**Kick-off: six-axis handling arm for the rental fleet**

A rental firm wants a floor-mounted six-axis arm to hire out to electronics makers, who use it to handle phone shells at test stations. Units change customers every few weeks and are run hard, two shifts a day, indoors at 5 to 40 °C. We plan 800 a year. Works cost should stay under €9,000 each, without the controller. Processes and suppliers are open.

**Work**
- 7 kg at the tool flange, anywhere within a reach of 908 mm from the shoulder axis to the wrist centre.
- At least 250°/s at waist, shoulder and elbow, and 300°/s at the wrist joints.
- At least 400° of waist travel, so that one arm serves stations all round it.
- Repeatability within 0.05 mm.
- A hand for phone shells of 59 x 124 x 8 mm, held by the long sides without marks.

**Fits**
- Pedestals: four M8 bolts on a 205 mm square.
- Tool face: ISO 9409-1-31.5-4-M5.
- The firm's existing 200 V servo controller.
- Two air lines, fed by 6 mm hoses at the base, available near the wrist for customers' own tools.

**Hard use**
- At most 75 kg with the hand.
- IP40. No cable or hose outside between foot and tool flange.
- The arm holds its load when power fails.
- If control fails, waist, shoulder and elbow are caught at the ends of their travel, at full speed with 7 kg.
- Joint positions survive a year unplugged in the store, and routine upkeep.
- The depot can replace scuffed outer panels with hex keys.

# The design

## What 7 kg at full stretch asks of the joints

The worst static case is the arm stretched level. The load hangs 908 + 85 = 993 mm from the shoulder axis: 7 x 9.81 x 0.993 = 68 N m. I estimate the arm's own weight at another 106 N m, so the shoulder holds 174 N m. At the elbow the load takes 7 x 9.81 x 0.557 = 38 N m, and forearm, wrist and hand about 27 more. At J4 and J5 the load's lever is only 85 mm, which gives 5.8 N m.

Repeatability settles the kind of gear. One arc minute of play at the shoulder moves the flange by 0.29 mm, so ordinary planetary gears lose. All six joints get strain wave reducers with crossed roller output bearings.

## Drives on one side, cables on the other

The links are 435 mm and 470 mm long with a 50 mm elbow offset: 435 + √(470² + 50²) = 908 mm.

A one-sided arm has simpler castings, but its harness must pass through every reducer or run outside. The elbow reducer's input bore is only 14 mm and is filled by its shaft. I therefore put shoulder, elbow and wrist pitch between two cheeks. The far cheek is bolted to the reducer's output, and the near one carries a hollow trunnion for the harness, with a 52 mm bore at the elbow. The support bearing floats on the trunnion, so only the reducer locates the link.

A waist motor on the axis would block the harness. It stands 99.7 mm to the side and drives a hollow reducer by belt. The elbow motor could sit at the elbow, but 1.6 kg moved out by 0.17 m costs 2.7 N m, and the shoulder has only 4 to spare. It stays in the upper arm, with a belt to the joint.

## Six axes, four motor sizes

No motor passes 6000 rpm.

- **J1:** 750 W, 100:1, 155 N m, 288°/s. It lifts nothing and only has to accelerate the arm.
- **J2:** 750 W. At 100:1 the motor gives 2.4 x 100 x 0.69 = 166 N m, too little. At 120:1 it gives 199; the reducer is rated at 178, and speed is 300°/s. At 6000 rpm this reducer runs in oil.
- **J3:** 400 W, 97:1, 80 N m against about 65, 360°/s.
- **J4:** 100 W, 100:1, 22 N m, 337°/s.
- **J5:** 100 W, 78:1, 17.5 N m, 450°/s.
- **J6:** 75 W, 50:1, 8 N m, 720°/s. That holds 7 kg up to 116 mm off the axis.

Each motor has a spring-applied brake. J2's holds 3.8 x 120 = 456 N m against 174, and J3's 1.6 x 97 = 155 against 65.

Bolted joints carry the peaks by friction. The J2 hub's eight M5 screws on a 166 mm circle see 459 / 0.083 / 8 = 691 N each. At 5.5 N m they hold about 825 N, and a dowel backs them. J5's output ring sees 51 / 0.022 / 8 = 290 N on each M3, against about 300 N at 1.2 N m; heads and threads bear on steel there, so it can be tightened further.

## A waist that turns more than once

A fixed lug and stop end the travel below 360°. Instead, a loose steel dog slides in grooves of base and shoulder. It moves 83° each way in the base, and the shoulder's groove adds 160°, so the buffers are met at ±243°. The controller stops at ±240°.

The buffers are polyurethane, reckoned at 12 J/cm³ when squeezed to half. J2's are 60 x 15 x 18 mm, or 16.2 cm³, and take 194 J; I estimate 193 J at full speed, and at the rear stop the weight adds 174 x sin 109° x 0.125 = 21 J during the squeeze. J1's 15 cm³ take about 180 J against 177. J3's stop sits in the narrow space beside the elbow drum: 1.44 cm³ takes 17 J, and full speed brings about 68.

## Castings and covers at 800 a year

Milling the links from solid wastes most of the metal, and die-casting tools for seven large bodies don't pay at this volume. Base, shoulder, upper arm, elbow, forearm tube, fork and wrist are sand-cast in A356, with draft, cored rooms and stock on machined faces, mostly 2.5 mm. The connector box is cast too.

Aluminium grows away from a steel bearing by nearly 0.0006 of its diameter over 60 K. The support bearings' seats are therefore 0.0006 tight and get retaining compound.

Most panels that get scuffed are ABS mouldings on hex screws. Six moulds make eight covers, because the arm and forearm covers fit either side. Hubs, trunnions and shafts are turned C45. Cable brackets and belt-motor plates are laser-cut steel, except J1's thicker milled plate.

## Belts, and shafts that spare the gears

Belt pull would load the J3 and J5 wave generators sideways. Their pulleys run between two ball bearings, the outer one in a screwed cap. Motor pulleys have one flange, so a slack belt slips on. J2's motor drives six pins through rubber bushes, and comes off with the joint closed once the oil is drained and the arm is pinned upright, because its brake goes too.

Motors, reducers, belts, bearings and the gripper are bought. The reducers' cases and bolt rings and the motors' shafts are made to order.

## A harness that nobody can snag

The harness rises through a 38 mm sleeve in J1, passes under a sheet ramp, climbs the near cheek and goes through each trunnion. Slack coils in base and forearm take the turns of J1 and J4, and a loop round J5 winds like a clock spring. Four harnesses part at plugs behind panels, so one can be replaced alone, though the forearm's needs the wrist and fork off, and the wrist's needs the J6 drive out. A capsule slip ring feeds the gripper. Two 4 mm air hoses end under the forearm.

Six encoders at 50 µA use 2.6 Ah in a year. Three AA-size lithium cells share that at 0.9 Ah each, where such cells usually hold about 2. Each has its own diode, so they are changed one at a time without losing position.

## Building and opening it

Assembly runs from the base up: J1 drive, stop dog, shoulder, upper arm between its cheeks, then elbow, forearm tube, fork and wrist. The forearm's coil goes in through the open tube before the fork closes it. Covers come last.

Changing the J1 belt still means drawing back the base harness. Freeing the J3 or J5 shaft from its wave generator takes heat, to soften the compound. I take both for rare jobs, but for the belt that depends on its change interval, which is still open.

## Check against the brief

The model that follows doesn't have the larger J2 and J3 buffers, the overtravel cut-out and the battery-free encoders yet; these, the shoulder's load, the belt sums and the costing hold up its release.

- **7 kg at 908 mm:** not shown yet. 174 of 178 N m leaves 2%, and the arm's share is an estimate; it has to be summed from the pieces' masses. The margin is thin: with the hand fitted, a 7 kg load centred over 58 mm beyond the flange mustn't be held at full stretch.
- **Speeds:** met; the slowest are 288°/s at the waist and 337°/s at J4.
- **Waist travel:** met, 480°.
- **Repeatability:** to be tested.
- **Phone shells:** size met; 1.5 mm rubber pads, marking to be tested.
- **Pedestal and tool face:** met, with four 9 mm holes on a 205 mm square, and four M5 threads on a 31.5 mm circle.
- **Controller:** 200 V met; plugs and encoder signals to be tested on the firm's controller.
- **Air:** two outlets provided; flow to be tested.
- **Mass:** met, 67.7 kg with the hand.
- **IP40:** to be tested; the hood's gap is designed at 0.6 to 0.7 mm.
- **No outside cables or hoses:** met up to the flange as delivered. A customer's air tool needs hoses outside from the forearm on; the firm must say whether it allows them, or the wrist needs air passages.
- **Holding without power:** met at the joints by brake torque; at J3 to J5 the load also hangs on the belt, whose strength at peak torque and change interval have to be worked out. Met at the hand: nothing locks a plain gripper's jaws without current, so a self-locking one is bought, perhaps at a higher price.
- **End stops:** J2 is missed: its buffers take 194 J of up to 214, and need 214 / 12 = 17.8 cm³ each. J1 has almost no spare energy. Both need a drop test. The sums also take the drives as cut: J1's 155 N m over its buffer's 37° would add 100 J, so overtravel must cut the drives without the controller's help. J2's buffers are squeezed to half after about 5° forward and 7° back, and the arm meets the rim of the shoulder's turntable after about 6° and 8°. Met 2° later, they would let it strike the rim first, so J2 gives up that travel: the controller stops it at 128° forward and 108° back. J3 is missed: its buffer takes a blow from half speed, so it relies on the controller and is inspected after a harder one. It needs over 68 / 12 = 5.7 cm³ at each end; finding the room may cost elbow travel, but must leave full reach free, with J3 at atan(50 / 470) = 6°. J4 to J6 have no hard stops.
- **Positions:** a year in the store is met by calculation, to be tested on real cells, and cell changes are met. Belt changes are missed: the encoders sit on the motors, so a joint must be set again at its origin mark when its belt has been off. At J1 and J4 a harness is unplugged too, and the joints beyond it must also be set again. Locking the joint at its origin first, with the brake on, keeps both pulleys and the forearm in place. The unplugged joints need battery-free encoders, and J1 shares J2's motor, so all six get them and the cells go; price and fit to the controller have to be settled.
- **Panels with hex keys:** met; all their screws have hex sockets.
- **Two shifts at 5 to 40 °C:** motor heat, cold starts and harness life to be tested; reducer life to be worked out from the duty cycle.
- **€9,000:** not costed; parts and assembly have to be priced before release. Sand castings, shared motor sizes and covers that fit both sides serve it.

design.py (build123d, millimetres) builds the pieces and their assembly, and ends with product, the parts list, where each made piece names the folder of its shop programs. Its other words: bodies: what moves as one, the first standing still; joins: how the copies of a body hold; joints: a tree, each at 0 in the pose drawn; stops: copies that meet at the end of a range; couples: gears, screws, belts and cables; followers: pushed along until they touch; order: each copy with the way it comes from, and how far; show: about six seconds of the product at work; stands: false if it is held, hung or bolted down; mounted: what a wall, door or bench holds; pushed: stays until it is moved on; yearly: how many are made in a year; spec: the ratings, loads, sizes and flows of such a product; drives: what moves each axis; tools: tool points with their payload; unit: two parts of one bought reducer or screw; harnesses: wires and cables with their ends, holds and runs, cut to length. Part 1 of 5:

FILE: design.py
"""Six-axis handling arm, 7 kg, 908 mm reach, with a two-jaw gripper that holds a phone shell."""

import math
from collections import namedtuple
from functools import cache

from build123d import *


# ---- Axes. The arm reaches toward -x; the drives lie on the far side (+y), the cables on the near side.
SHOULDER_HEIGHT, UPPER_ARM, ELBOW_OFFSET, FOREARM, FLANGE_Z = 400, 435, 50, 470, 85
J2_POSE, J5_POSE = 13.4, 46
J3_POSE = 90 - J2_POSE
J1_STOP, J2_STOPS, J3_STOPS = 243, (-109, 129), (-3, 163)  # the buffers are met just beyond the controller's ranges

# ---- Shop allowances
DRAFT, MOULD_DRAFT, STOCK, LEAD_IN = 1.2, 1.5, 2.5, 0.5
PILOT_PLAY = 0.04  # off the diameter of a spigot (three times as much over 120)
BEARING_GRIP = 0.0006  # off a support bearing's seat, for each mm of it: the aluminium stays tight on the ring through 60 K of warming
BEARING_FLOAT, SEAL_GRIP, PIN_GRIP = 0.4, 0.3, 0.03  # end float of a support bearing; what a lip seal and a pressed pin are tight on the diameter
GLUE_PLAY = 0.03  # on the diameter of a seat for retaining compound
UNIT_GAP = 0.3  # between the fixed and the turning parts of a bought unit
PITCH = {3: 0.5, 4: 0.7, 5: 0.8, 6: 1, 8: 1.25, 14: 1, 16: 1, 24: 1.5}
CLEARANCE = {3: 3.4, 4: 4.5, 5: 5.5, 6: 6.6, 8: 9}
HEAD = {3: 5.5, 4: 7, 5: 8.5, 6: 10}
HEX_KEY = {3: 2.5, 4: 3, 5: 4, 6: 5}
CLINCH = {3: (4.2, 6.3, 1.5), 4: (5.4, 7.9, 2)}  # self-clinching nuts: the sheet's hole, the body's diameter and height
WASHER, LOCK_WASHER, LUG_THICK = (6.4, 12, 1.6), (4.3, 8, 0.5), 1  # bore, outside and thickness; an earth wire's ring lug
DOWEL, DOWEL_LONG, GREASE_WAY = 5, 10, 2.5
DOWEL_ROOM = 0.5  # each way along the slot for a dowel that only clocks its piece

# ---- Bought drive units
Reducer = namedtuple("Reducer", "od flange pcd count screw pilot depth body top out_d out_pcd out_count out_screw shaft bore")
J1_GEAR = Reducer(175, 14, 158, 12, 6, 140, 40, 140, 30, 118, 88, 12, 6, 55, 46)
J2_GEAR = Reducer(147, 11, 132, 12, 5, 115, 32.5, 115, 25, 97, 72, 12, 5, 44, 36)
J3_GEAR = Reducer(115, 9, 102, 12, 4, 90, 27.5, 90, 21, 76, 57, 12, 4, 26, 14)
J4_GEAR = Reducer(95, 8, 84, 12, 3, 74, 25.5, 74, 19, 62, 46, 8, 4, 26, 21)
J5_GEAR = Reducer(84, 9, 76, 12, 3, 62, 3.5, 70, 15, 62, 44, 8, 3, 16, 8)
J6_GEAR = Reducer(62, 14, 55, 8, 3, 30, 5, 46, 21, 40, 30, 12, 3, 18, 12)
OUTPUT_PROUD, OUTPUT_PILOT = 3, 2  # an output stands so far out of its case, and so deep in what it drives
InputEnd = namedtuple("InputEnd", "d below pcd screw")
J1_INPUT, J2_INPUT, J4_INPUT = InputEnd(64, 48, 55, 4), InputEnd(54, 39.5, 45, 0), InputEnd(34, 31.5, 27.5, 3)
INPUT_BEARING = (4, 8)
Motor = namedtuple("Motor", "square length flange corner pilot spigot pcd screw shaft reach key bore lug")
MOTOR_750 = Motor(80, 120, 8, 102, 70, 3, 90, 5, 19, 33, 6, 0, 0)
MOTOR_400 = Motor(60, 112, 6, 80, 50, 3, 70, 4, 14, 22.5, 5, 0, 0)
MOTOR_100 = Motor(40, 82, 5, 53, 30, 2.5, 46, 3, 8, 17.5, 3, 0, 0)
MOTOR_75 = Motor(40, 76, 5, 53, 30, 2.5, 46, 3, 12, 14, 2, 6.5, 1)
SOCKET_HEIGHT, SOCKET_AT, SOCKET_APART, LUG_AT, LUG_HEIGHT = 10, 0.4, 7, 0.35, 4
BRAKE_AT, ENCODER_AT, ROTOR_PARTS = 0.58, 0.82, ((0.28, 0.92, 0.9), (0.32, 0.7, 0.66), (0.25, 0.5, 0.15))  # shares of a motor's square and length
Belt = namedtuple("Belt", "pitch width teeth driver driven rim")
J1_BELT, J3_BELT = Belt(5, 15, 85, 40, 50, 2.5), Belt(5, 9, 96, 25, 30, 2)
J4_BELT, J5_BELT = Belt(3, 9, 80, 36, 45, 2), Belt(3, 6, 108, 32, 31, 1.5)
PULLEY_PILOT, PULLEY_WEB = 2, 6
CAP_FLANGE, CAP_LIP, CAP_ROOF = 3.5, 2, 1.5  # of the bearing caps over the J3 and J5 reducer pulleys
Bearing = namedtuple("Bearing", "bore od width")
J2_BEARING, J3_BEARING, J5_BEARING = Bearing(130, 165, 18), Bearing(60, 78, 10), Bearing(50, 65, 7)
Circlip = namedtuple("Circlip", "thick groove groove_wide lug back hole gap")
J3_CIRCLIP, J5_CIRCLIP = Circlip(1.2, 29.4, 1.3, 4.8, 2.9, 2, 5.4), Circlip(1, 20, 1.1, 4.1, 2.2, 2, 5)  # DIN 472, for bores of 28 and 19
J4_SEAL, J6_SEAL = Bearing(80, 100, 10), Bearing(40, 47, 4)
SLIP_RING, SLIP_RING_CORE = (12.5, 13), (9, 4.5, 3)  # diameter and length of the capsule; diameter of its standing core, thickness and length of the core's tongue
OIL_PLUG, O_RING, O_RING_GROOVE = 24, (74, 1.5), (2, 1.15)  # the plug's thread; bore and cord; width and depth

# ---- Base, from the middle of the mounting face
FOOT, FOOT_THICK, FOOT_HOLES, FOOT_RELIEF, FOOT_PAD = 246, 12, 205, 2.5, 72
COLUMN_R, COLUMN_TOP, COLUMN_WALL, COLLAR_R, COLLAR_TOP = 110, 222, 15, 121, 34
REAR_FACE, REAR_HALF, REAR_LEDGE, REAR_TOP, EYE_BOLT = 122, 72, 186, 217, (104, 61)
SIDE_FACE, SIDE_HALF, SIDE_TOP = 111, 80, 213
BASE_FLOOR, DECK_UNDER, J1_SEAT = 13, 196, 210
HATCH_D, HATCH_SEAT, HATCH_PCD, HATCH_PLATE_D = 150, 5, 166, 178
REAR_WINDOW, SIDE_WINDOW = (-52, 22, 52, 163), (-47, 9, 47, 191)
J1_PLATE_Z, J1_PLATE_THICK, J1_WING, J1_JACK_X, J1_SLIDE = 131, 12, (68, 3.5, 23), 63, 2.5  # a wing's tip, and its edges from the side face
J1_RAIL, J1_RAIL_X, J1_RAIL_SCREWS, J1_CLAMP = (15, 41, 24), 54.5, (23, 35), 13  # screws below the rail's top; clamp screw from the side face
DOG_TRACK, DOG_WIDE, DOG_AT, DOG_ARC, DOG_PLAY = 99, 12, 229, 20, 0.6  # radius and width of the grooves; the dog's direction and length in degrees
BASE_GROOVE, SHOULDER_GROOVE, DOG_TRAVEL, J1_PAD = 15, 9, 83, (76, 8, 14.5)  # depths; degrees each way in the base; a buffer's degrees, width and height
BASE_COVER_Z, BASE_COVER_EDGE, BASE_COVER_CROWN, BASE_COVER_SCREWS = (4, 212), 22, 43, (71, (22, 108, 194))
THIN_SHEET, TRAY_SHEET, BRACKET_SHEET = 1.5, 2, 3
BASE_BRACKET_X, BASE_BRACKET_HALF, BASE_TIE_Z = 35, 15, 35

# ---- Connector box, from the base's rear face
BOX_DEEP, BOX_Z, BOX_WALL, BOX_LAND, BOX_FLANGE, BOX_BLEND = 81, (2, 185), 4.5, 7, 6, 6
BOX_SCREWS = (66, (9, 85, 178))
SLOPE_START, SLOPE = 8, 41
LID, LID_SCREWS, LID_OPENING = (1, -58, 96, 58), ((8, 89), 52), (14, -54, 83, 47)
SOCKET_PLATE, SOCKET_WINDOW, SOCKET_PLATE_SCREWS = (-54, 38, 54, 112), (-46, 43, 46, 103), ((50, 42), (-50, 42), (50, 108), (0, 108), (-50, 108))
SOCKETS = {"power": (-25, 74, 34, 38), "signal": (25, 74, 34, 48)}  # y, z, width, height
SOCKET_OUT, SOCKET_IN = 22, 12
SOCKET_EARTH = (0, 90)
AIR_PORTS, AIR_PORT_Z = ((-40, 14, 6), (-15, 14, 6), (32, 16, 8)), 24  # y, thread, hose
TRAY_TOP, TRAY_KNEE, TRAY_LONG, TRAY_HALF, TRAY_SCREWS = 175, 154, 74, 50, (30, 170)
CELL_ROWS, CELL_Y, CELL_D, CELL_LONG, CELL_LIFT, CLIP_STRIP = (18, 38, 58), -14.5, 14.5, 50.5, 10.5, 0.5
BOARD, BOARD_AT, BOARD_HOLES, BOARD_LIFT = (60, 32, 1.6), (40, 32), ((-26, -12), (26, -12), (-26, 12), (26, 12)), 4
TRAY_TIE = (69, 10)
BOX_DRAFT, PORT_BLOCK, PORT_BLOCK_THICK = 1.5, (-52, 18, -10, 77), 14  # on the far side
PORT_BLOCK_SCREWS, SPARE_PORTS = ((-34, 26), (-34, 69), (-18, 47.5)), (26.5, 40.5, 54.5, 68.5)

# ---- Shoulder, from the middle of J2
TURNTABLE_Z = (COLUMN_TOP + 1 - SHOULDER_HEIGHT, -150)
TURNTABLE_FLAT, TURNTABLE_SLOPE, SILL_X = 69, 16, 51.5  # its top falls away to the rear and the front; the rear slope starts at a sill under the ramp
SHOULDER_GAP, SHOULDER_FACE, SHOULDER_SEAT, SHOULDER_WALL = 80, 118, 90, 9
SHOULDER_EGG = (97, 67, 98)  # large radius, small radius, distance between their centres
LUG_HALF, LUG_TOP, LUG_HOLES, LUG_SIDE_HOLE = 73, -92, ((91, 107), -104), (64, -146)
ORIGIN_LUG = ((40, 80), (46, 87), (80, 75), (87, 42), (70, 42))  # the arm's boss lies behind it when J2 is at zero
ORIGIN_PIN, ORIGIN_RECESS, MARK_SCREW = (62, 71), (54, 63, 70, 78.5), (13, -108, 99)
SHOULDER_TIE, FLOOR_TIE, CABLE_WINDOW = (0, -104), (0, -53.5), ((-16, -140.5), (0, -140.5), 20)  # the window stays under the ramp
SHOULDER_EARTH, J2_ORIGIN = (36, -100), (0, -84)
J2_PAD, J2_PAD_Y, J2_PAD_LEVERS = (60, 15, 18), -69, (72, 106)
BANK_Y = (J2_PAD_Y + J2_PAD[1] / 2, 51)  # a cast bank runs along each cheek; the ramp butts on the near one and laps over the far one
RAMP_PROFILE, RAMP_Y = ((55, -144.4), (39, -136), (-28, -119), (-67.5, -135), (-67.5, -149)), (BANK_Y[0], BANK_Y[1] + 5)
RAMP_SHEET, RAMP_SCREWS, RAMP_SLIDE = 1.5, (42, -143.5), 2
Hub = namedtuple("Hub", "od flange spigot pcd count screw")
J2_HUB, J3_HUB, J5_HUB = Hub(178, 10, 150, 166, 8, 5), Hub(108, 5, 84, 96, 8, 5), Hub(72, 3, 54, 63, 4, 3)
Sleeve = namedtuple("Sleeve", "od bore collar thick opening length")
J1_SLEEVE, J4_SLEEVE = Sleeve(43, 38, 72, 3, 64, 108), Sleeve(19.5, 17.5, 38, 3, 32, 62)

# ---- Cable brackets: height of the screws over the leg, half their spacing, their size, and the tie's place along the leg
Bracket = namedtuple("Bracket", "foot half screw tie")
J2_BRACKET, J4_BRACKET, FORK_BRACKET = Bracket(11.5, 10, 4, 76), Bracket(11.5, 20, 4, 59), Bracket(18.5, 25, 5, 13)
BRACKET_WIDE, MOTOR_AIR = 18, 2.5  # a leg keeps the harness off the hot motor, with air between the two

# ---- Covers: height of the rim, rise of the dome, wall
SHOULDER_DOME, ARM_DOME = (6, 17, 3), (5, 16, 3)
BOSS_D, BOSS_TOP_D, BOSS_TOP, BOSS_BLEND = 78, 60, 32, 6
PAD, PAD_PROUD, PAD_HOLES, PAD_SCREW = (42, 12), 1.5, 30, 3
SHOULDER_PADS = ((0, 81.5, 0), (0, -81.5, 0))  # across, along, angle
ARM_PADS = ((0, 59, 0), (-48, -95, 96), (48, -95, 84))

# ---- Upper arm, from the middle of J2, z toward J3
ARM_HALF, ARM_WALL, ARM_HUB_R, ARM_WAIST = 76, 8, 97.5, (-55, 80)
CROTCH, CROTCH_R = (34, 260), 58
ARM_GAP, ARM_FACE, ARM_SEAT = 73, 93, 81
CHEEK_LEAN = math.degrees(math.atan2(CROTCH[0], UPPER_ARM - CROTCH[1]))
ARM_EGG = (75, 56, math.hypot(CROTCH[0], UPPER_ARM - CROTCH[1]))
BACK_X, BACK_LEAN, BACK_STEP = 96, 1.2, 1.5
PANEL, PANEL_THICK, PANEL_WINDOW, PANEL_SCREWS = (-60, 31, 60, 241), 2.5, (-46, 48, 46, 224), (54, (39, 136, 233))
ORIGIN_BOSS, BACK_LUG = (73, 74), (99, 140)
CHEEK_LUG, CHEEK_LUG_FACE, CHEEK_LUG_HOLE = (55, 90, -50, -10), -84, (82, -16)  # on the near cheek: two radii and two angles
J3_BLOCK, J3_BLOCK_Y = (78.5, 88, -18, -2), (-78, -70.5, -56.5)  # reaches from that lug over the elbow's drum: its back, root and tip
J3_ORIGIN = (62.5, 180)  # radius and angle on the cheek of the hole that pins J3 at 90 degrees
J2_MOTOR_FACE, J2_WEB, ARM_TIE = 26, 14, (-16, -20, 200)
ARM_EARTH_X, ARM_EARTHS = -24, ((16, 128), (16, 148))
J3_PLATE, J3_PLATE_THICK, J3_PLATE_SCREWS = (-45, -33, 45, 35), 4, (39, (-10, 20))  # about the motor

# ---- Elbow, from the middle of J3
DRUM_R, DRUM_HALF, DRUM_WALL = 77, 69, 7
BARREL, BARREL_CORNER = 55, (48, 42)  # the forearm's bulged square
ELBOW_FRONT, ELBOW_SEAM, ELBOW_PAD_X, ELBOW_BAND = -105, -17, -73, (13, 0.8)
ELBOW_LUG_Y, ELBOW_STOP_Y, ELBOW_STOP_R = -46, -56, 88
J3_PAD = (10, 12, 12)
ELBOW_EARTHS, J4_SEAL_SLEEVE = ((-36, 48), (-36, 66)), (74, 0.05)  # the sleeve's bore, and what it is tight on the diameter
J4_ORIGIN_KEY = (5, 4)  # width and depth of the notches in elbow and tube that one key fills when J4 is at zero
J3_SEAT, J4_SEAT, J4_WALL = 51, -78, 12
J4_PLATE_X, MOTOR_PLATE, J4_PLATE_SCREWS, J4_TONGUE = -34, 3, ((-33, 16), (-33, -24), (16, -41)), (36, 29, 14)
HOOD_WALL, HOOD_BLEND, HOOD_TOP_SCREWS, HOOD_LOW_SCREW = 2.5, 5, (33, 91), (66, -50)
HOOD_GAP, HOOD_LEAN = 0.6, 3.5  # between the hood's rim and the drum, under the 1 mm of IP40; the rim's rise from the drum's top to the seam
HOOD_EDGE = ((-20, 88), (28, 86.5), (59, 76), (79, 52), (92, 4), (87, -37), (81, -49), (71, -55), (-20, -58))
HOOD_CROWN = ((-20, 105.1), (28, 103.8), (64, 88), (85, 55), (99, 4), (94, -40), (87, -53), (75, -60), (-20, -63))

# ---- Forearm, from the middle of J5, x toward the elbow
TUBE_X, TUBE_WALL, TUBE_END = (189, FOREARM + ELBOW_FRONT - 1), 5, 12
FORK_SPIGOT, FORK_BOLTS, FORK_HOLE, FORK_BOLT_SEAT, DRIVER_HOLE = 56, 25, 48, 177, 10
FORK_GAP, FORK_FACE, FORK_THROAT, FORK_EDGE, FORK_STEP = 39, 47, 70, (37, 47.5), 176
FORK_BOSS, FORK_BOSS_TOP, FORK_COVER_SCREWS = (73, 41), 47, (100, 32.5)
FORK_WINDOWS = {1: (91.5, -24.5, 149, 24.5), -1: (84, -25, 160, 25)}  # the motor's is milled
J5_PLATE, J5_PLATE_Y, J5_PLATE_SCREWS, J5_BUSH = (80, -26, 162, 26), 41, ((86, 156), 21), 24  # the screws lie outside the belt
J5_JACK_X, J5_JACK_R = 83, 3.25  # the cone of a countersunk screw bears at this radius on a notch in the plate, and wedges the belt taut
J5_BUSH_FLANGE, J5_GREASE_PCD, FORK_DOWEL = (52, 3), 44, (0, 36)
J5_ORIGIN = (39.5, 35)  # radius and angle of the hole that pins J5 at zero
FORK_TIE, FORK_EARTHS, AIR_OUTLETS = (62, 14), (130, 31), (160, 16)
AIR_PLATE, AIR_PLATE_Z, AIR_PLATE_THICK, AIR_PLATE_SCREWS = (124, -35, 186, 35), -50, 8, ((131, 180), 29)
# Forearm cover sections: x, half width at the crease, height of the crease, height of the crown
FORK_COVER_ROWS, FORK_COVER_HALF, FORK_COVER_WALL = ((0, 38, 9, 16), (146, 38, 9, 16), (166, 40.5, 1.6, 8.2), (175.5, 40.5, 1.5, 8)), 42.5, 2

# ---- Wrist and hand, from the middle of J5, z toward the tool
WRIST_R, WRIST_HALF, WRIST_FACE, WRIST_X, WRIST_SCREWS = 46.5, 38, 44, (-40, 37), 30
J5_SEAT, J6_SEAT, CAP_D = FORK_GAP - J5_GEAR.top, 52, 70
FLANGE_D, FLANGE_RECESS, FLANGE_RECESS_DEEP, FLANGE_PCD = 40, 20, 6, 31.5  # ISO 9409-1-31.5-4-M5
FLANGE_SPIGOT, FLANGE_SCREW_ANGLES = 20, (75, 105, 165, 195, 255, 285)
WRIST_DOWELS, WRIST_EARTH, SLIP_RING_SCREW = ((29.5, 0), (-18, -32)), (-26, 7), 22.5
J6_ORIGIN = (29, 0)  # a two-pin gauge enters this hole in the cap and the flange's dowel hole when J6 is at zero
BRACKET_HALF, BRACKET_FOOT, BRACKET_LEG, BRACKET_END, BRACKET_TIE_Z = 25, 10, (16, 24), 188, 116
GRIPPER, GRIPPER_Z, GRIPPER_SCREWS, GRIPPER_ROD = (76, 26, 59), 139, (12.5, 177), (44, 13, 4)
GRIPPER_Y, GRIPPER_SOCKET_Z, JAW, JAW_STROKE = BRACKET_LEG[0] - GRIPPER[1] / 2, 155, (26, 12, 7), 10
JAW_SPARE = 2  # closing stroke that each jaw has left when the pads meet the shell
GRIPPER_SOCKET = (12, 8, 9)  # a boss as long as the bracket's leg is thick carries the M8 socket: its diameter, the socket's diameter and length
FINGER_FOOT, FINGER_TIP, FINGER_SCREWS, FINGER_PAD = (34, 20, 9), (6, 40, 33), (9, 22), (36, 12, 1.5)
SHELL, SHELL_Z = (59, 124, 8), 226

X, Y, Z = Vector(1, 0, 0), Vector(0, 1, 0), Vector(0, 0, 1)
UP = (Align.CENTER, Align.CENTER, Align.MIN)
SIDES = (1, -1)

AT_BASE = Location()
AT_BOX = Pos(REAR_FACE, 0, 0)
AT_SHOULDER = Pos(0, 0, SHOULDER_HEIGHT)
AT_ARM = AT_SHOULDER * Rot(0, -J2_POSE, 0)
IN_CHEEK = Pos(0, 0, UPPER_ARM) * Rot(0, -CHEEK_LEAN, 0)
AT_CHEEK = AT_ARM * IN_CHEEK
AT_ELBOW = Pos(AT_CHEEK.position)
AT_FOREARM = AT_ELBOW * Pos(-FOREARM, 0, ELBOW_OFFSET)
AT_WRIST = AT_FOREARM * Rot(0, -90 - J5_POSE, 0)
ON_SLOPE = Pos(SLOPE_START, 0, BOX_Z[1]) * Rot(0, SLOPE, 0)
ON_TRAY = Pos(TRAY_SHEET, 0, TRAY_KNEE) * Rot(0, SLOPE, 0)
ON_BOX_SIDE = Pos(-STOCK, REAR_HALF, 0) * Rot(0, 0, -BOX_DRAFT) * Plane((0, 0, 0), -X, Y).location
ON_BACK = Rot(0, -BACK_LEAN, 0) * Plane.YZ.offset(BACK_X).location


# ---- Points, sketches and features that many pieces use

def ring(pcd, count, start=None):
    """A bolt circle; it straddles the axes unless a start angle is given."""
    first = 180 / count if start is None else start
    return [polar(pcd / 2, first + 360 * k / count) for k in range(count)]


def polar(radius, angle):
    return radius * math.cos(math.radians(angle)), radius * math.sin(math.radians(angle))


def pairs(across, along):
    """Points on both sides of the second axis."""
    return [(side * across, v) for v in (along if isinstance(along, tuple) else (along,)) for side in SIDES]


def rows(along, across):
    """Points on both sides of the first axis."""
    return [(u, v) for v, u in pairs(across, along)]


def on_x(x, points):
    return [Vector(x, y, z) for y, z in points]


def on_y(y, points):
    return [Vector(x, y, z) for x, z in points]


def on_z(z, points):
    return [Vector(x, y, z) for x, y in points]


def within(frame, points):
    return [(frame * Pos(point)).position for point in points]


def way(frame, direction):
    return (frame * Pos(direction)).position - frame.position


def facing(at, out, x_dir=None):
    return Plane(origin=at, x_dir=x_dir, z_dir=out).location


def plane_x(x):
    return Plane.YZ.offset(x)


def plane_y(y):
    return Plane.XZ.offset(-y)


def plane_z(z):
    return Plane.XY.offset(z)


def grown(box, by):
    return box[0] - by, box[1] - by, box[2] + by, box[3] + by


def outline(points):
    """A polygon; a corner given as (u, v, radius) is rounded."""
    corners = [p[:2] for p in points]
    if sum(a[0] * b[1] - b[0] * a[1] for a, b in zip(corners, corners[1:] + corners[:1])) < 0:
        corners.reverse()
    with BuildSketch() as sketch:
        Polygon(*corners, align=None)
        for u, v, radius in (p for p in points if len(p) > 2 and p[2]):
            fillet(sketch.vertices().sort_by_distance((u, v, 0))[0], radius)
    return sketch.sketch


def oblong(box, radius=0):
    u0, v0, u1, v1 = box
    return outline([(u0, v0, radius), (u1, v0, radius), (u1, v1, radius), (u0, v1, radius)])


def disc(d, at=(0, 0)):
    with BuildSketch() as sketch:
        with Locations(at):
            Circle(d / 2)
    return sketch.sketch


def slot(a, b, width):
    with BuildSketch() as sketch:
        with Locations(((a[0] + b[0]) / 2, (a[1] + b[1]) / 2)):
            SlotCenterToCenter(math.dist(a, b), width, rotation=math.degrees(math.atan2(b[1] - a[1], b[0] - a[0])))
    return sketch.sketch


def arc_slot(radius, middle, arc, width):
    with BuildSketch() as sketch:
        with BuildLine(mode=Mode.PRIVATE):
            track = CenterArc((0, 0), radius, middle - arc / 2, arc)
        SlotArc(track, width)
    return sketch.sketch


def sector(inner, outer, start, end):
    with BuildSketch() as sketch:
        with BuildLine():
            for radius in (inner, outer):
                CenterArc((0, 0), radius, start, end - start)
            for angle in (start, end):
                Line(polar(inner, angle), polar(outer, angle))
        make_face()
    return sketch.sketch


def egg(large, small, apart, inset=0):
    """Two circles and their tangents: the large one at the origin, the small one below it."""
    lean = math.degrees(math.asin((large - small) / apart))
    (u1, v1), (u2, v2) = polar(large - inset, -lean), polar(small - inset, -lean)
    with BuildSketch() as sketch:
        with BuildLine():
            ThreePointArc((u1, v1), (0, large - inset), (-u1, v1))
            Line((-u1, v1), (-u2, v2 - apart))
            ThreePointArc((-u2, v2 - apart), (0, inset - small - apart), (u2, v2 - apart))
            Line((u2, v2 - apart), (u1, v1))
        make_face()
    return sketch.sketch


def barrel(inset=0, lift=0):
    """The forearm's section: a square with bulged sides."""
    u, v, crown = BARREL_CORNER[0] - 0.8 * inset, BARREL_CORNER[1] - 0.7 * inset, BARREL - inset
    with BuildSketch() as sketch:
        with BuildLine():
            for side in SIDES:
                ThreePointArc((side * u, lift + side * v), (0, lift + side * crown), (-side * u, lift + side * v))
                ThreePointArc((side * u, lift - side * v), (side * crown, lift), (side * u, lift + side * v))
        make_face()
        fillet(sketch.vertices(), 5)
    return sketch.sketch


def prism(sketch, plane, reach, taper=0, mode=Mode.ADD, edge=0):
    """Extrudes a sketch from a plane by the vector reach; taper narrows it on the way, edge rounds its far end."""
    along = reach.normalized()
    with BuildPart() as body:
        extrude(plane * sketch, amount=reach.length, dir=along)
        if taper:
            walls = [f for f in body.faces() if abs(f.normal_at().dot(along)) < 0.01]
            draft(walls, Plane(origin=plane.origin, z_dir=along), taper)
        if edge:
            fillet(body.faces().sort_by(Axis((0, 0, 0), along))[-1].edges(), edge)
    add(body.part, mode=mode)


def drafted(sketch, plane, reach, taper=DRAFT, mode=Mode.ADD, edge=0):
    """A prism to both sides of a parting plane."""
    with BuildPart() as body:
        for side in SIDES:
            prism(sketch, plane, plane.z_dir * side * reach, taper, edge=edge)
    add(body.part, mode=mode)


def block(low, high, radius=0, mode=Mode.ADD):
    with BuildPart() as body:
        with Locations((Vector(low) + Vector(high)) / 2):
            Box(*(abs(b - a) for a, b in zip(low, high)))
        if radius:
            fillet(body.edges(), radius)
    add(body.part, mode=mode)


def turned(profile, place=Location(), mode=Mode.ADD):
    """Revolves a profile of (radius, height) about the z axis of place."""
    with BuildPart() as body:
        revolve(Plane.XZ * outline(profile), Axis.Z)
    add(place * body.part, mode=mode)


def strip(path, thick, radius):
    """The edge view of a bent sheet; path is one of its faces, and the metal lies to the left of it."""
    points = [Vector(*p) for p in path]
    lefts = [Z.cross((b - a).normalized()) for a, b in zip(points, points[1:])]
    face, back = [], []
    for point, before, after in zip(points, lefts[:1] + lefts, lefts + lefts[-1:]):
        turn = before.cross(after).Z
        other = point + (before + after) * (thick / (1 + before.dot(after)))
        face.append((point.X, point.Y, abs(turn) > 1e-6 and radius + thick * (turn > 0)))
        back.append((other.X, other.Y, abs(turn) > 1e-6 and radius + thick * (turn < 0)))
    return outline(face + back[::-1])


# Machined features. Each looks along "out"; the pieces and their programs are both made from these.
Flat = namedtuple("Flat", "name plane out sketch height open")
Bore = namedtuple("Bore", "name at out steps fits")
BackFace = namedtuple("BackFace", "name at out d height hole")
Holes = namedtuple("Holes", "name points out d depth thread through counterbore countersink reamed", defaults=(0, True, None, 0, False))


def faced(name, plane, out, box, height=8):
    return Flat(name, plane, out, oblong(box), height, True)


def pocket(name, plane, out, sketch, height):
    return Flat(name, plane, out, sketch, height, False)


def bearing_seat(name, at, out, bearing):
    d = round(bearing.od * (1 - BEARING_GRIP), 2)
    return Bore(name, at, out, [(d, bearing.width)], (d,))


def reamed(name, d, points, out, depth, through=False):
    return Holes(name, points, out, d, depth, through=through, reamed=True)


def dowel_seats(name, points, out):
    return reamed(name, DOWEL - PIN_GRIP, points, out, DOWEL_LONG / 2)


def tapped(name, size, points, out, depth, through=False):
    return Holes(name, points, out, size - PITCH[size], depth, size, through)


def clear(name, size, points, out, depth, sunk=0, countersunk=False):
    return Holes(name, points, out, CLEARANCE[size], depth, counterbore=(HEAD[size] + 0.5, sunk) if sunk else None, countersink=2.3 * size * countersunk)


def drill_depth(holes):
    """How deep the drill's full diameter goes."""
    return holes.depth + (3 * PITCH[holes.thread] if holes.thread else 1.5 * holes.reamed) * (not holes.through)


def hole_profile(holes):
    r, core, deep = (holes.thread or holes.d) / 2, (holes.d - 0.2 * holes.reamed) / 2, drill_depth(holes)
    mouth = [(r, 1)]
    if holes.counterbore:
        mouth = [(holes.counterbore[0] / 2, 1), (holes.counterbore[0] / 2, -holes.counterbore[1]), (r, -holes.counterbore[1])]
    if holes.countersink:
        mouth = [(holes.countersink / 2 + 1, 1), (r, r - holes.countersink / 2)]
    if holes.through:
        return [(0, 1), *mouth, (r, -deep - 0.5), (0, -deep - 0.5)]
    step = [(core, -holes.depth), (core, -deep)] if core < r else []
    return [(0, 1), *mouth, (r, -holes.depth), *step, (0, -deep - 0.6 * core)]


def bore_profile(bore):
    profile, top = [(0, 0)], 0
    for d, depth in bore.steps:
        profile += [(d / 2 + LEAD_IN, -top), (d / 2, -top - LEAD_IN)] if d in bore.fits else [(d / 2, -top)]
        profile.append((d / 2, -depth))
        top = depth
    return [*profile, (0, -top)]


def machine(cuts):
    """Takes each machined feature off the piece that is being built."""
    for cut in cuts.values():
        if isinstance(cut, Flat):
            prism(cut.sketch, cut.plane, cut.out * cut.height, mode=Mode.SUBTRACT)
        elif isinstance(cut, Bore):
            turned(bore_profile(cut), facing(cut.at, cut.out), Mode.SUBTRACT)
        elif isinstance(cut, BackFace):
            prism(disc(cut.d), Plane(cut.at, z_dir=cut.out), -cut.out * cut.height, mode=Mode.SUBTRACT)
        else:
            with BuildPart() as hole:
                turned(hole_profile(cut))
            add([facing(point, cut.out) * hole.part for point in cut.points], mode=Mode.SUBTRACT)


def named(*cuts):
    return {cut.name: cut for cut in cuts}


def pitch_radius(belt, teeth):
    return teeth * belt.pitch / (2 * math.pi)


def centres(belt):
    """The distance between the pulleys at which the belt is taut."""
    free = (belt.teeth - (belt.driver + belt.driven) / 2) * belt.pitch
    return (free + math.sqrt(free ** 2 - 8 * pitch_radius(belt, belt.driven - belt.driver) ** 2)) / 4


def pulley_width(belt):
    return belt.width + 2 * belt.rim


SIDE_NAME = {1: "far", -1: "near"}


# ---- Castings. Each is its outer body with machining stock, less its cored room, less its machined features.

@cache
def base_body():
    half, rise = FOOT / 2, math.tan(math.radians(DRAFT))
    with BuildPart() as foot:
        prism(outline([(-half - 2.2, 0), (-half, -half, 21), (-52, -half), (-50, 3 - half), (50, 3 - half), (52, -half), (half, -half, 21),
                       (half + 2.2, 0), (half, half, 21), (-half, half, 21)]), plane_z(-8), Z * 30)
        drafted(oblong((-140, -20, 140, FOOT_THICK + half * rise)), plane_y(0), 130, mode=Mode.INTERSECT)
    with BuildPart() as eye_bosses:
        prism(oblong((40, -REAR_HALF, EYE_BOLT[0] + 11, REAR_HALF), 11), plane_z(170), Z * (REAR_TOP + 0.5 - 170), edge=3)
        drafted(oblong((30, 160, EYE_BOLT[0] + 13, REAR_TOP + 1.5)), plane_y(0), 80, mode=Mode.INTERSECT)
    with BuildPart() as body:
        turned([(0, -8), (COLLAR_R - 2, -8), (COLLAR_R - 2, COLLAR_TOP - 1, 2.5), (COLUMN_R, COLLAR_TOP + 1, 3), (COLUMN_R, COLUMN_TOP + 8), (0, COLUMN_TOP + 8)])
        add(foot.part)
        drafted(oblong((60, -10, REAR_FACE + STOCK + 1.5, REAR_LEDGE + 1.5)), plane_y(0), REAR_HALF)
        add(eye_bosses.part)
        drafted(oblong((60, 170, REAR_FACE - 2, REAR_TOP + 1.5), 4), plane_y(0), EYE_BOLT[1] + 2, edge=2)
        prism(oblong((-SIDE_HALF - 2, -12, SIDE_HALF + 2, SIDE_TOP + 2.5), 4), plane_y(0), Y * (SIDE_FACE + STOCK), DRAFT)
        prism(oblong((-SIDE_HALF, -20, SIDE_HALF, 60)), plane_y(SIDE_FACE + STOCK), Y * 20, -3, Mode.SUBTRACT)
        drafted(oblong((-150, -2 * STOCK, 150, COLUMN_TOP + 2 * STOCK)), plane_y(0), 135, mode=Mode.INTERSECT)
    return body.part


@cache
def base_room():
    inside, neck, mouth = COLUMN_R - COLUMN_WALL, J1_GEAR.pilot / 2 - STOCK, J1_GEAR.od / 2 - 1
    with BuildPart() as room:
        turned([(0, -10), (HATCH_D / 2, -10), (HATCH_D / 2, BASE_FLOOR), (inside, BASE_FLOOR, 5), (inside, DECK_UNDER, 5), (neck, DECK_UNDER),
                (neck, J1_SEAT + STOCK), (mouth, J1_SEAT + STOCK, 3), (mouth, COLUMN_TOP + 10), (0, COLUMN_TOP + 10)])
        block((9 - SIDE_HALF, 0, BASE_FLOOR), (SIDE_HALF - 9, SIDE_FACE - 11, DECK_UNDER), 6)
        block((0, 11 - REAR_HALF, BASE_FLOOR), (REAR_FACE - 12, REAR_HALF - 11, REAR_LEDGE + 4), 6)
        prism(oblong(REAR_WINDOW, 8), plane_x(90), X * 42)
        prism(oblong(SIDE_WINDOW, 5), plane_y(45), Y * 75)
    return room.part


# J1 turns more than once, so its stop is a loose steel dog that slides in greased grooves of base and shoulder. The end of the shoulder's groove
# pushes it along the base's, which has a buffer at each end.
BASE_GROOVE_PLAN = arc_slot(DOG_TRACK, DOG_AT, DOG_ARC + 2 * (DOG_TRAVEL + J1_PAD[0]), DOG_WIDE)
SHOULDER_GROOVE_PLAN = arc_slot(DOG_TRACK, DOG_AT, DOG_ARC + 2 * (J1_STOP - DOG_TRAVEL), DOG_WIDE)
BASE_CUTS = named(
    faced("mounting face", plane_z(0), -Z, (-130, -130, 130, 130)),
    pocket("relief across", plane_z(FOOT_RELIEF), -Z, oblong((-FOOT_PAD, -145, FOOT_PAD, 145)), FOOT_RELIEF),
    pocket("relief along", plane_z(FOOT_RELIEF), -Z, oblong((-145, -FOOT_PAD, 0, FOOT_PAD)), FOOT_RELIEF),
    Bore("hatch seat", Vector(), -Z, [(HATCH_PLATE_D + 2, HATCH_SEAT)], ()),
    tapped("hatch screws", 4, on_z(HATCH_SEAT, ring(HATCH_PCD, 4)), -Z, BASE_FLOOR - HATCH_SEAT, True),
    clear("floor bolts", 8, on_z(0, pairs(FOOT_HOLES / 2, (-FOOT_HOLES / 2, FOOT_HOLES / 2))), -Z, FOOT_THICK + 1),
    faced("rim", plane_z(COLUMN_TOP), Z, (-115, -115, 115, 115)),
    Bore("J1 reducer seat", Z * COLUMN_TOP, Z, [(J1_GEAR.od + 3, COLUMN_TOP - J1_SEAT), (J1_GEAR.pilot, COLUMN_TOP - DECK_UNDER + 1)], (J1_GEAR.pilot,)),
    tapped("J1 reducer screws", J1_GEAR.screw, on_z(J1_SEAT, ring(J1_GEAR.pcd, J1_GEAR.count)), Z, J1_SEAT - DECK_UNDER, True),
    pocket("dog groove", plane_z(COLUMN_TOP - BASE_GROOVE), Z, BASE_GROOVE_PLAN, BASE_GROOVE),
    reamed("origin pin hole", 6, on_z(COLUMN_TOP, [ORIGIN_PIN]), Z, 8),
    tapped("eye bolts", 8, on_z(REAR_TOP, rows(*EYE_BOLT)), Z, 14),
    faced("rear face", plane_x(REAR_FACE), X, (-130, -5, 130, REAR_LEDGE + 5)),
    tapped("box screws", 4, on_x(REAR_FACE, pairs(*BOX_SCREWS)), X, 9),
    tapped("tray screws", 4, on_x(REAR_FACE, pairs(*TRAY_SCREWS)), X, 12, True),
    tapped("earth screw", 4, on_x(REAR_FACE, [(10, 15.5)]), X, 8),
    pocket("side face", plane_y(SIDE_FACE), Y, oblong((-SIDE_HALF - 1, -20, SIDE_HALF + 1, SIDE_TOP + 20)), 13),
    tapped("side cover screws", 4, on_y(SIDE_FACE, pairs(*BASE_COVER_SCREWS)), Y, 8.5),
    tapped("J1 rail screws", 5, on_y(SIDE_FACE, pairs(J1_RAIL_X, tuple(J1_PLATE_Z - below for below in J1_RAIL_SCREWS))), Y, 11, True),
)


def make_base():
    with BuildPart() as base:
        add(base_body())
        add(base_room(), mode=Mode.SUBTRACT)
        machine(BASE_CUTS)
    return base.part


def on_slope(x):
    """A point of the turntable's rear or front slope."""
    return x, TURNTABLE_Z[1] + (TURNTABLE_FLAT - abs(x)) * math.tan(math.radians(TURNTABLE_SLOPE))


@cache
def shoulder_body():
    low, floor = TURNTABLE_Z
    thick = SHOULDER_FACE + STOCK - SHOULDER_GAP
    with BuildSketch() as cheek:
        add(egg(*SHOULDER_EGG, inset=-0.8))
        add(oblong((-LUG_HALF, floor - 4, LUG_HALF, LUG_TOP + 25), 2))  # lugs for the transport brackets
        add(outline([(-32, 88), (32, 88), (24, 99), (-24, 99)]))
    with BuildPart() as body:
        turned([(0, low - 8), (COLUMN_R, low - 8), (COLUMN_R, floor), (0, floor)], Rot(0, 0, 90))
        for side in SIDES:
            prism(outline([on_slope(side * SILL_X), on_slope(side * 120), (side * 120, floor)]), plane_y(-120), Y * 240, mode=Mode.SUBTRACT)
        fillet([edge for edge in body.edges() if edge.geom_type != GeomType.LINE and edge.center().Z > low], 2)
        prism(outline([(SILL_X, floor), on_slope(SILL_X), on_slope(TURNTABLE_FLAT)]), plane_y(-SHOULDER_GAP), Y * 2 * SHOULDER_GAP)
        drafted(oblong((-120, low - 2 * STOCK, 120, 0)), plane_y(0), 120, mode=Mode.INTERSECT)
        for side in SIDES:
            prism(cheek.sketch, plane_y(side * SHOULDER_GAP), Y * side * thick, DRAFT)
            prism(egg(*SHOULDER_EGG, inset=SHOULDER_WALL), plane_y(side * (SHOULDER_FACE + STOCK)), -Y * side * (SHOULDER_FACE - SHOULDER_SEAT), 2, Mode.SUBTRACT, 3)
            prism(disc(J2_HUB.spigot - 2 * STOCK), plane_y(side * (SHOULDER_SEAT + 2 * STOCK)), -Y * side * 16, 2, Mode.SUBTRACT)
        prism(oblong(ORIGIN_RECESS, 4), plane_z(floor + 5), -Z * 8, 5, Mode.SUBTRACT)
        prism(outline(ORIGIN_LUG), plane_y(-SHOULDER_GAP), -Y * 8, DRAFT)
        for d, at in ((18, SHOULDER_TIE), (14, SHOULDER_EARTH)):
            prism(disc(d, at), plane_y(-SHOULDER_SEAT), -Y * (J2_HUB.flange + 2), 3)
    return body.part


@cache
def shoulder_room():
    low, floor = TURNTABLE_Z
    seat = J1_SEAT + J1_GEAR.top - SHOULDER_HEIGHT
    with BuildPart() as room:
        turned([(0, low - 10), (87, low - 10), (87, low + 6.5, 3), (68, low + 6.5), (66, seat - 4.5, 3), (29.5, seat - 4.5), (29.5, floor + 5), (0, floor + 5)])
    return room.part


@cache
def shoulder_rib():
    """The low wall across the floor that the cable ramp is screwed to, and the banks beside the ramp. The near bank carries the J2 buffers."""
    foot, front = TURNTABLE_Z[1] - 4, RAMP_PROFILE[-1][0] + RAMP_SHEET
    _, knee, ridge, eaves, _ = [(x, z - RAMP_SHEET - 0.3) for x, z in RAMP_PROFILE]
    seats = [(p.X, p.Z) for side, place in zip(SIDES, J2_PAD_PLACES) for p in within(place, on_z(J2_PAD[2], pairs(side * J2_PAD[0] / 2, 0)))]
    with BuildPart() as rib:
        prism(outline([(front, foot), (front, eaves[1] - 0.5, 2), (front + 11, eaves[1] - 0.5, 2), (front + 11, foot)]), plane_y(BANK_Y[0]), Y * (BANK_Y[1] - BANK_Y[0]))
        prism(outline([(SILL_X + 1, foot), (SILL_X + 1, knee[1] - 7.5), (*knee, 3), (*ridge, 3), (front, eaves[1] + 0.5, 2), (front, foot)]),
              plane_y(BANK_Y[1]), Y * (SHOULDER_GAP - BANK_Y[1]))
        prism(outline([(seats[0][0], foot), *seats, (seats[-1][0], foot)]), plane_y(BANK_Y[0]), -Y * (SHOULDER_GAP + BANK_Y[0]))
    return rib.part


SHOULDER_COVER_SCREWS = [(x + side * PAD_HOLES / 2, z) for x, z, _ in SHOULDER_PADS for side in SIDES]
J1_OUTPUT_DEPTH = J1_SEAT + J1_GEAR.top - SHOULDER_HEIGHT - TURNTABLE_Z[0]
J1_OUTPUT_GRIP = TURNTABLE_Z[1] - 2 - TURNTABLE_Z[0] - J1_OUTPUT_DEPTH
SHOULDER_CUTS = named(
    faced("skirt", plane_z(TURNTABLE_Z[0]), -Z, (-115, -115, 115, 115)),
    Bore("J1 output seat", Z * TURNTABLE_Z[0], -Z, [(J1_GEAR.od + 5, 9), (J1_GEAR.body + 3, J1_OUTPUT_DEPTH - OUTPUT_PILOT), (J1_GEAR.out_d, J1_OUTPUT_DEPTH),
                                                     (J1_SLEEVE.collar + 0.2, J1_OUTPUT_DEPTH + J1_SLEEVE.thick), (J1_SLEEVE.opening, 28)], (J1_GEAR.out_d,)),
    clear("J1 output screws", J1_GEAR.out_screw, on_z(TURNTABLE_Z[0] + J1_OUTPUT_DEPTH, ring(J1_GEAR.out_pcd, J1_GEAR.out_count)), -Z, J1_OUTPUT_GRIP + 1),
    BackFace("J1 screw seat", Z * (TURNTABLE_Z[1] - 2), -Z, J1_GEAR.out_pcd + WASHER[1] + 1, 4, J1_SLEEVE.opening),
    *[cut for side, name in SIDE_NAME.items() for cut in (
        faced(f"{name} rim", plane_y(side * SHOULDER_FACE), Y * side, (-102, -170, 102, 102), 4),
        Bore(f"{name} hub seat", Y * side * SHOULDER_FACE, Y * side, [(J2_HUB.od + 2, SHOULDER_FACE - SHOULDER_SEAT), (J2_HUB.spigot, SHOULDER_FACE - SHOULDER_GAP + 1)], (J2_HUB.spigot,)),
        tapped(f"{name} hub screws", J2_HUB.screw, on_y(side * SHOULDER_SEAT, ring(J2_HUB.pcd, J2_HUB.count)), Y * side, SHOULDER_SEAT - SHOULDER_GAP, True))],
    pocket("cable window", plane_y(BANK_Y[0] + 1), -Y, slot(*CABLE_WINDOW), 35),
    pocket("tie seat", plane_y(-SHOULDER_SEAT - J2_HUB.flange), -Y, disc(24, SHOULDER_TIE), 3),
    tapped("cheek tie screw", 4, on_y(-SHOULDER_SEAT - J2_HUB.flange, [SHOULDER_TIE]), -Y, 9),
    tapped("floor tie screw", 4, on_z(TURNTABLE_Z[0] + J1_OUTPUT_DEPTH, [FLOOR_TIE]), -Z, J1_OUTPUT_GRIP + 2, True),
    pocket("earth seat", plane_y(-SHOULDER_SEAT - J2_HUB.flange), -Y, disc(24, SHOULDER_EARTH), 3),
    tapped("earth screw", 4, on_y(-SHOULDER_SEAT - J2_HUB.flange, [SHOULDER_EARTH]), -Y, 9),
    pocket("dog groove", plane_z(TURNTABLE_Z[0] + SHOULDER_GROOVE), -Z, SHOULDER_GROOVE_PLAN, SHOULDER_GROOVE),
    reamed("origin pin hole", 6, on_z(TURNTABLE_Z[0], [ORIGIN_PIN]), -Z, TURNTABLE_Z[1] - TURNTABLE_Z[0], True),
    reamed("J2 origin hole", 6, on_y(SHOULDER_SEAT, [J2_ORIGIN]), Y, SHOULDER_SEAT - SHOULDER_GAP, True),
    dowel_seats("hub dowel", on_y(SHOULDER_SEAT, [(0, J2_HUB.pcd / 2)]), Y),
    tapped("rear lug holes", 6, on_x(LUG_HALF, [p for y in LUG_HOLES[0] for p in pairs(y, LUG_HOLES[1])]), X, 6),
    tapped("front lug holes", 6, on_x(-LUG_HALF, [p for y in LUG_HOLES[0] for p in pairs(y, LUG_HOLES[1])]), -X, 6),
    tapped("far lug hole", 6, on_y(SHOULDER_FACE, [LUG_SIDE_HOLE]), Y, 9),
    tapped("ramp screws", 4, on_x(RAMP_PROFILE[-1][0] + RAMP_SHEET, pairs(*RAMP_SCREWS)), -X, 11, True),
)
SHOULDER_TOP_CUTS = named(tapped("mark plate screw", 3, [Vector(MARK_SCREW)], Z, 4))


def make_shoulder():
    with BuildPart() as shoulder:
        add(shoulder_body())
        add(shoulder_rib())
        add(shoulder_room(), mode=Mode.SUBTRACT)
        machine(SHOULDER_CUTS | SHOULDER_TOP_CUTS)
    return shoulder.part


def arm_profile(inset=0):
    """The upper arm's trunk from the side: hub, straight back, crotch and a front that is set back."""
    hub, top = ARM_HUB_R - inset, CROTCH_R - inset
    waist = math.degrees(math.atan2(ARM_WAIST[1], ARM_WAIST[0] + inset))
    back, crown, front = (Vector(*CROTCH) + Vector(*polar(top, a)) for a in (BACK_LEAN, 90, 170))
    with BuildSketch() as sketch:
        with BuildLine():
            ThreePointArc(polar(hub, waist), (0, -hub), polar(hub, BACK_LEAN))
            Line(polar(hub, BACK_LEAN), back)
            ThreePointArc(back, crown, front)
            Line(front, polar(hub, waist))
        make_face()
        fillet(sketch.vertices().sort_by_distance((*ARM_WAIST, 0))[0], 12)
    return sketch.sketch


def cheek_plane(y):
    return Plane(IN_CHEEK * plane_y(y).location)

def pad_screws(pads):
    return [(u + du, v + dv) for u, v, angle in pads for du, dv in (polar(PAD_HOLES / 2, angle), polar(-PAD_HOLES / 2, angle))]


@cache
def upper_arm_body():
    with BuildPart() as body:
        drafted(arm_profile(), plane_y(0), ARM_HALF, edge=3)
        drafted(outline([(80, PANEL[1] - 2), (BACK_X + 3, PANEL[1] - 2), (BACK_X - 1.5, PANEL[3] + 6), (80, PANEL[3] + 6)]), plane_y(0), PANEL[2] + 1)
        for side in SIDES:
            prism(egg(*ARM_EGG, inset=-0.2), cheek_plane(side * ARM_GAP), Y * side * (ARM_FACE + STOCK - ARM_GAP), DRAFT)
            prism(egg(*ARM_EGG, inset=5), cheek_plane(side * (ARM_FACE + STOCK)), -Y * side * (ARM_FACE - ARM_SEAT + 0.5), 2, Mode.SUBTRACT)
            prism(disc(J3_HUB.spigot - 2 * STOCK), cheek_plane(side * (ARM_SEAT + STOCK)), -Y * side * 11, 2, Mode.SUBTRACT)
            for u, v, angle in ARM_PADS:
                outward = Vector(*polar(5, angle + (90 if u <= 0 else -90)))
                land = Pos(u + outward.X, v + outward.Y) * Rot(0, 0, angle) * oblong((-21, -10, 21, 10), 5)
                prism(land & egg(*ARM_EGG, inset=2), cheek_plane(side * ARM_SEAT), Y * side * (ARM_FACE + STOCK - ARM_SEAT), 2)
        prism(sector(*CHEEK_LUG) - egg(*ARM_EGG, inset=2), cheek_plane(-ARM_GAP), Y * (CHEEK_LUG_FACE + ARM_GAP), DRAFT)
        prism(sector(ARM_EGG[0] - 2, *J3_BLOCK[1:]), cheek_plane(-ARM_GAP), Y * (J3_BLOCK_Y[0] + ARM_GAP), DRAFT)
        prism(sector(ARM_EGG[0] - 5, J3_BLOCK[1], CHEEK_LUG[2] + 8, J3_BLOCK[3]), cheek_plane(-ARM_GAP), Y * (J3_BLOCK_Y[1] + ARM_GAP))
        prism(sector(*J3_BLOCK), cheek_plane(-ARM_GAP), Y * (J3_BLOCK_Y[2] + ARM_GAP))
        prism(disc(16, ORIGIN_BOSS), plane_y(1 - ARM_HALF), -Y * 3.5, 5)
        prism(oblong((78, BACK_LUG[0], 91, BACK_LUG[1]), 2), plane_y(ARM_HALF - 4), Y * 6.5, 5)
    return body.part


J3_MOTOR_AT = (0, -centres(J3_BELT))  # on the cheek
J3_MOTOR_WINDOW = (-33.5, J3_MOTOR_AT[1] - 45, 33.5, J3_MOTOR_AT[1] + 35)  # cored, with over 3 round the motor at both ends of its slots
J2_DRAIN = Vector(0, J2_MOTOR_FACE + J2_WEB + 3, 0.9 - ARM_HUB_R)  # under the hub, outside; a rib carries its passage from behind the reducer


@cache
def upper_arm_room():
    inside, across = ARM_HALF - ARM_WALL, facing((0, 0, 0), Y)
    rebate = J2_BEARING.width + 3 - ARM_HALF
    with BuildPart() as room:
        drafted(arm_profile(ARM_WALL + 1.5), plane_y(0), inside, 0, edge=4)
        prism(oblong(grown(PANEL, 2), 6), Plane(ON_BACK).offset(-9), way(ON_BACK, Z * 9), mode=Mode.SUBTRACT)
        turned([(0, J2_MOTOR_FACE - STOCK), (64, J2_MOTOR_FACE - STOCK, 4), (64, 59, 3), (74, 62, 3), (74, 75), (0, 75)], across, Mode.SUBTRACT)
        turned([(0, -75), (93, -75), (93, rebate), (0, rebate)], across, Mode.SUBTRACT)
        block((-8, J2_DRAIN.Y - 8, -ARM_HUB_R), (8, ARM_HALF, -60), 3, Mode.SUBTRACT)
        turned([(0, -85), (J2_BEARING.od / 2 - 4, -85), (J2_BEARING.od / 2 - 4, -50), (32.5, -50), (32.5, J2_MOTOR_FACE + J2_WEB + STOCK),
                (J2_GEAR.pilot / 2 - STOCK, J2_MOTOR_FACE + J2_WEB + STOCK, 3), (J2_GEAR.pilot / 2 - STOCK, 85), (0, 85)], across)
        prism(oblong(PANEL_WINDOW, 10), Plane(ON_BACK).offset(-15), way(ON_BACK, Z * 25))
        prism(oblong(J3_MOTOR_WINDOW, 8), cheek_plane(-85), Y * 170)
    return room.part


@cache
def upper_arm_stock():
    """A pad of stock for the J2 reducer's flange."""
    with BuildPart() as pad:
        prism(disc(J2_GEAR.od + 3), plane_y(ARM_HALF - 1), Y * (1 + STOCK), 5)
    return pad.part


UPPER_ARM_CUTS = named(
    pocket("J2 reducer face", plane_y(ARM_HALF), Y, disc(J2_GEAR.od + 10), 3),
    Bore("J2 reducer seat", Y * ARM_HALF, Y, [(J2_GEAR.pilot, ARM_HALF - J2_MOTOR_FACE - J2_WEB), (MOTOR_750.pilot, ARM_HALF - J2_MOTOR_FACE + 3)], (J2_GEAR.pilot, MOTOR_750.pilot)),
    tapped("J2 reducer screws", J2_GEAR.screw, on_y(ARM_HALF, ring(J2_GEAR.pcd, J2_GEAR.count)), Y, 10.5),
    tapped("J2 motor screws", MOTOR_750.screw, on_y(J2_MOTOR_FACE, ring(MOTOR_750.pcd, 4)), -Y, 9.3),  # blind: they lie outside the O-ring
    tapped("J2 bracket screws", 4, on_y(J2_MOTOR_FACE, pairs(J2_BRACKET.half, MOTOR_750.square / 2 + MOTOR_AIR + J2_BRACKET.foot)), -Y, 8.5),
    reamed("J2 origin hole", 6, on_y(ARM_HALF, [J2_ORIGIN]), Y, 8),
    *[cut for side, name in SIDE_NAME.items() for cut in (
        faced(f"{name} rim", cheek_plane(side * ARM_FACE), Y * side, (-80, -240, 80, 80), 4),
        Bore(f"{name} hub seat", Vector(0, side * ARM_FACE, UPPER_ARM), Y * side, [(J3_HUB.od + 2, ARM_FACE - ARM_SEAT), (J3_HUB.spigot, ARM_FACE - ARM_GAP + 1)], (J3_HUB.spigot,)),
        tapped(f"{name} hub screws", J3_HUB.screw, within(IN_CHEEK, on_y(side * ARM_SEAT, ring(J3_HUB.pcd, J3_HUB.count))), Y * side, ARM_SEAT - ARM_GAP, True),
        tapped(f"{name} cover screws", PAD_SCREW, within(IN_CHEEK, on_y(side * ARM_FACE, pad_screws(ARM_PADS))), Y * side, 9))],
    pocket("J3 motor plate seat", cheek_plane(ARM_SEAT), Y, Pos(*J3_MOTOR_AT) * oblong(grown(J3_PLATE, 1.5), 14), ARM_FACE - ARM_SEAT),
    tapped("J3 motor plate screws", 4, within(IN_CHEEK * Pos(0, 0, J3_MOTOR_AT[1]), on_y(ARM_SEAT, pairs(*J3_PLATE_SCREWS))), Y, 9.2),
    bearing_seat("J2 bearing seat", -Y * ARM_HALF, -Y, J2_BEARING),
    pocket("J2 motor face", plane_y(J2_MOTOR_FACE), -Y, disc(MOTOR_750.corner + 19), STOCK + 0.5),
    Bore("J2 motor pilot", Y * J2_MOTOR_FACE, -Y, [(MOTOR_750.pilot, MOTOR_750.spigot)], (MOTOR_750.pilot,)),
    pocket("J2 O-ring groove", plane_y(J2_MOTOR_FACE + O_RING_GROOVE[1]), -Y, disc(sum(O_RING) + O_RING_GROOVE[0]) - disc(sum(O_RING) - O_RING_GROOVE[0]), O_RING_GROOVE[1]),
    pocket("tie seat", cheek_plane(-ARM_SEAT), -Y, disc(24, (0, -110)), 3),
    tapped("cheek tie screw", 4, within(IN_CHEEK, on_y(-ARM_SEAT, [(0, -110)])), -Y, ARM_SEAT - ARM_GAP, True),
    faced("back", Plane(ON_BACK), way(ON_BACK, Z), (-80, -25, 80, 285), 6),
    *[pocket(f"{name} back step", Plane(ON_BACK).offset(-BACK_STEP), way(ON_BACK, Z), slot(*[(side * (PANEL[2] + 11), z) for z in (-25, PANEL[3] - 12)], 21), BACK_STEP)
      for side, name in SIDE_NAME.items()],
    tapped("panel screws", 3, within(ON_BACK, on_z(0, pairs(*PANEL_SCREWS))), way(ON_BACK, Z), 9, True),
    tapped("trunk tie screw", 4, [Vector(ARM_TIE)], X, 9),
    pocket("earth seat", plane_x(ARM_EARTH_X), X, slot(*ARM_EARTHS, 22), STOCK + 0.5),
    tapped("earth screw", 4, on_x(ARM_EARTH_X, ARM_EARTHS), X, 7.5),
    reamed("hub dowel", DOWEL - PIN_GRIP, within(IN_CHEEK, on_y(ARM_SEAT, [(0, J3_HUB.pcd / 2)])), Y, ARM_SEAT - ARM_GAP, True),
    reamed("J3 origin hole", 6, within(IN_CHEEK, on_y(-ARM_SEAT - 2, [polar(*J3_ORIGIN)])), -Y, ARM_SEAT + 2 - ARM_GAP, True),
    tapped("mark plate screw", 4, within(IN_CHEEK, on_y(CHEEK_LUG_FACE, [polar(*CHEEK_LUG_HOLE)])), -Y, 6),
)
ARM_DRAIN_CUTS = named(tapped("drain plug", 6, [J2_DRAIN], -Z, 8), Holes("drain", [J2_DRAIN], -Z, 5, ARM_HUB_R - J2_GEAR.pilot / 2))


@cache
def upper_arm_boss():
    """Carries a cable tie and two earth lugs inside the trunk."""
    with BuildPart() as boss:
        prism(disc(16, ARM_TIE[1:]), plane_x(ARM_TIE[0]), -X * 14, -3)
        prism(slot(*ARM_EARTHS, 14), plane_x(ARM_EARTH_X + STOCK), -X * 18, -3)
    return boss.part


def make_upper_arm():
    with BuildPart() as arm:
        add(upper_arm_body())
        add(upper_arm_stock())
        add(upper_arm_room(), mode=Mode.SUBTRACT)
        add(upper_arm_boss())
        machine(UPPER_ARM_CUTS | ARM_DRAIN_CUTS)
    return arm.part


def on_elbow(angle, j3):
    """Where a direction on the arm's cheek lies on the elbow when J3 stands at j3."""
    return angle + CHEEK_LEAN + 90 - j3


# The faces of the two buffers that meet the cheek's stop block: x runs outward along each, and z into its lug
J3_PAD_PLACES = [Rot(0, -on_elbow(angle, j3), 0) * facing((ELBOW_STOP_R - J3_PAD[0] / 2, (ELBOW_STOP_Y - DRUM_HALF) / 2, 0), Z * side, X)
                 for side, angle, j3 in zip(SIDES, J3_BLOCK[:1:-1], J3_STOPS)]


def hood_ledge(radius):
    """Runs from the drum's top to the seam and rises a little, so that the hood slides on along it."""
    return Rot(0, 0, -HOOD_LEAN) * oblong((ELBOW_SEAM - 10, ELBOW_OFFSET, 0, radius))


@cache
def elbow_body():
    reach, seat = DRUM_HALF + STOCK, J3_PAD[2] - (ELBOW_LUG_Y - ELBOW_STOP_Y) * math.tan(math.radians(DRAFT))
    top_lug = Rot(0, 0, on_elbow(J3_BLOCK[3], J3_STOPS[0])) * outline([(66, seat), (ELBOW_STOP_R, seat), (ELBOW_STOP_R, seat + 5), (66, 38)])
    low_lug = Rot(0, 0, on_elbow(J3_BLOCK[2], J3_STOPS[1])) * outline([(66, -J3_PAD[2]), (ELBOW_STOP_R, -J3_PAD[2]), (ELBOW_STOP_R, -J3_PAD[2] - 10), (58, -46)])
    with BuildPart() as band:
        prism(barrel(lift=ELBOW_OFFSET + ELBOW_BAND[1]), plane_x(ELBOW_SEAM - 20), X * 30)
        drafted(oblong((ELBOW_SEAM - ELBOW_BAND[0], 90, 0, 120)), plane_y(0), BARREL_CORNER[0] - 5, mode=Mode.INTERSECT)
    with BuildPart() as body:
        prism(barrel(lift=ELBOW_OFFSET), plane_x(ELBOW_FRONT - 10), X * 110)
        add(band.part)
        drafted(oblong((ELBOW_FRONT - STOCK - 1, -20, ELBOW_SEAM + STOCK + 0.5, 120)), plane_y(0), 60, mode=Mode.INTERSECT)
        drafted(disc(2 * DRUM_R), plane_y(0), reach)
        drafted(hood_ledge(DRUM_R - 0.1), plane_y(0), BARREL - 3)  # closes the corners under the hood
        prism(low_lug, plane_y(ELBOW_STOP_Y), -Y * (reach + ELBOW_STOP_Y), DRAFT)
        prism(top_lug, plane_y(ELBOW_LUG_Y), -Y * (reach + ELBOW_LUG_Y), DRAFT)
        prism(outline([polar(70, 116), polar(80, 118), polar(80, 140), polar(70, 143)]), plane_y(ELBOW_LUG_Y), -Y * (reach + ELBOW_LUG_Y), DRAFT)
    return body.part
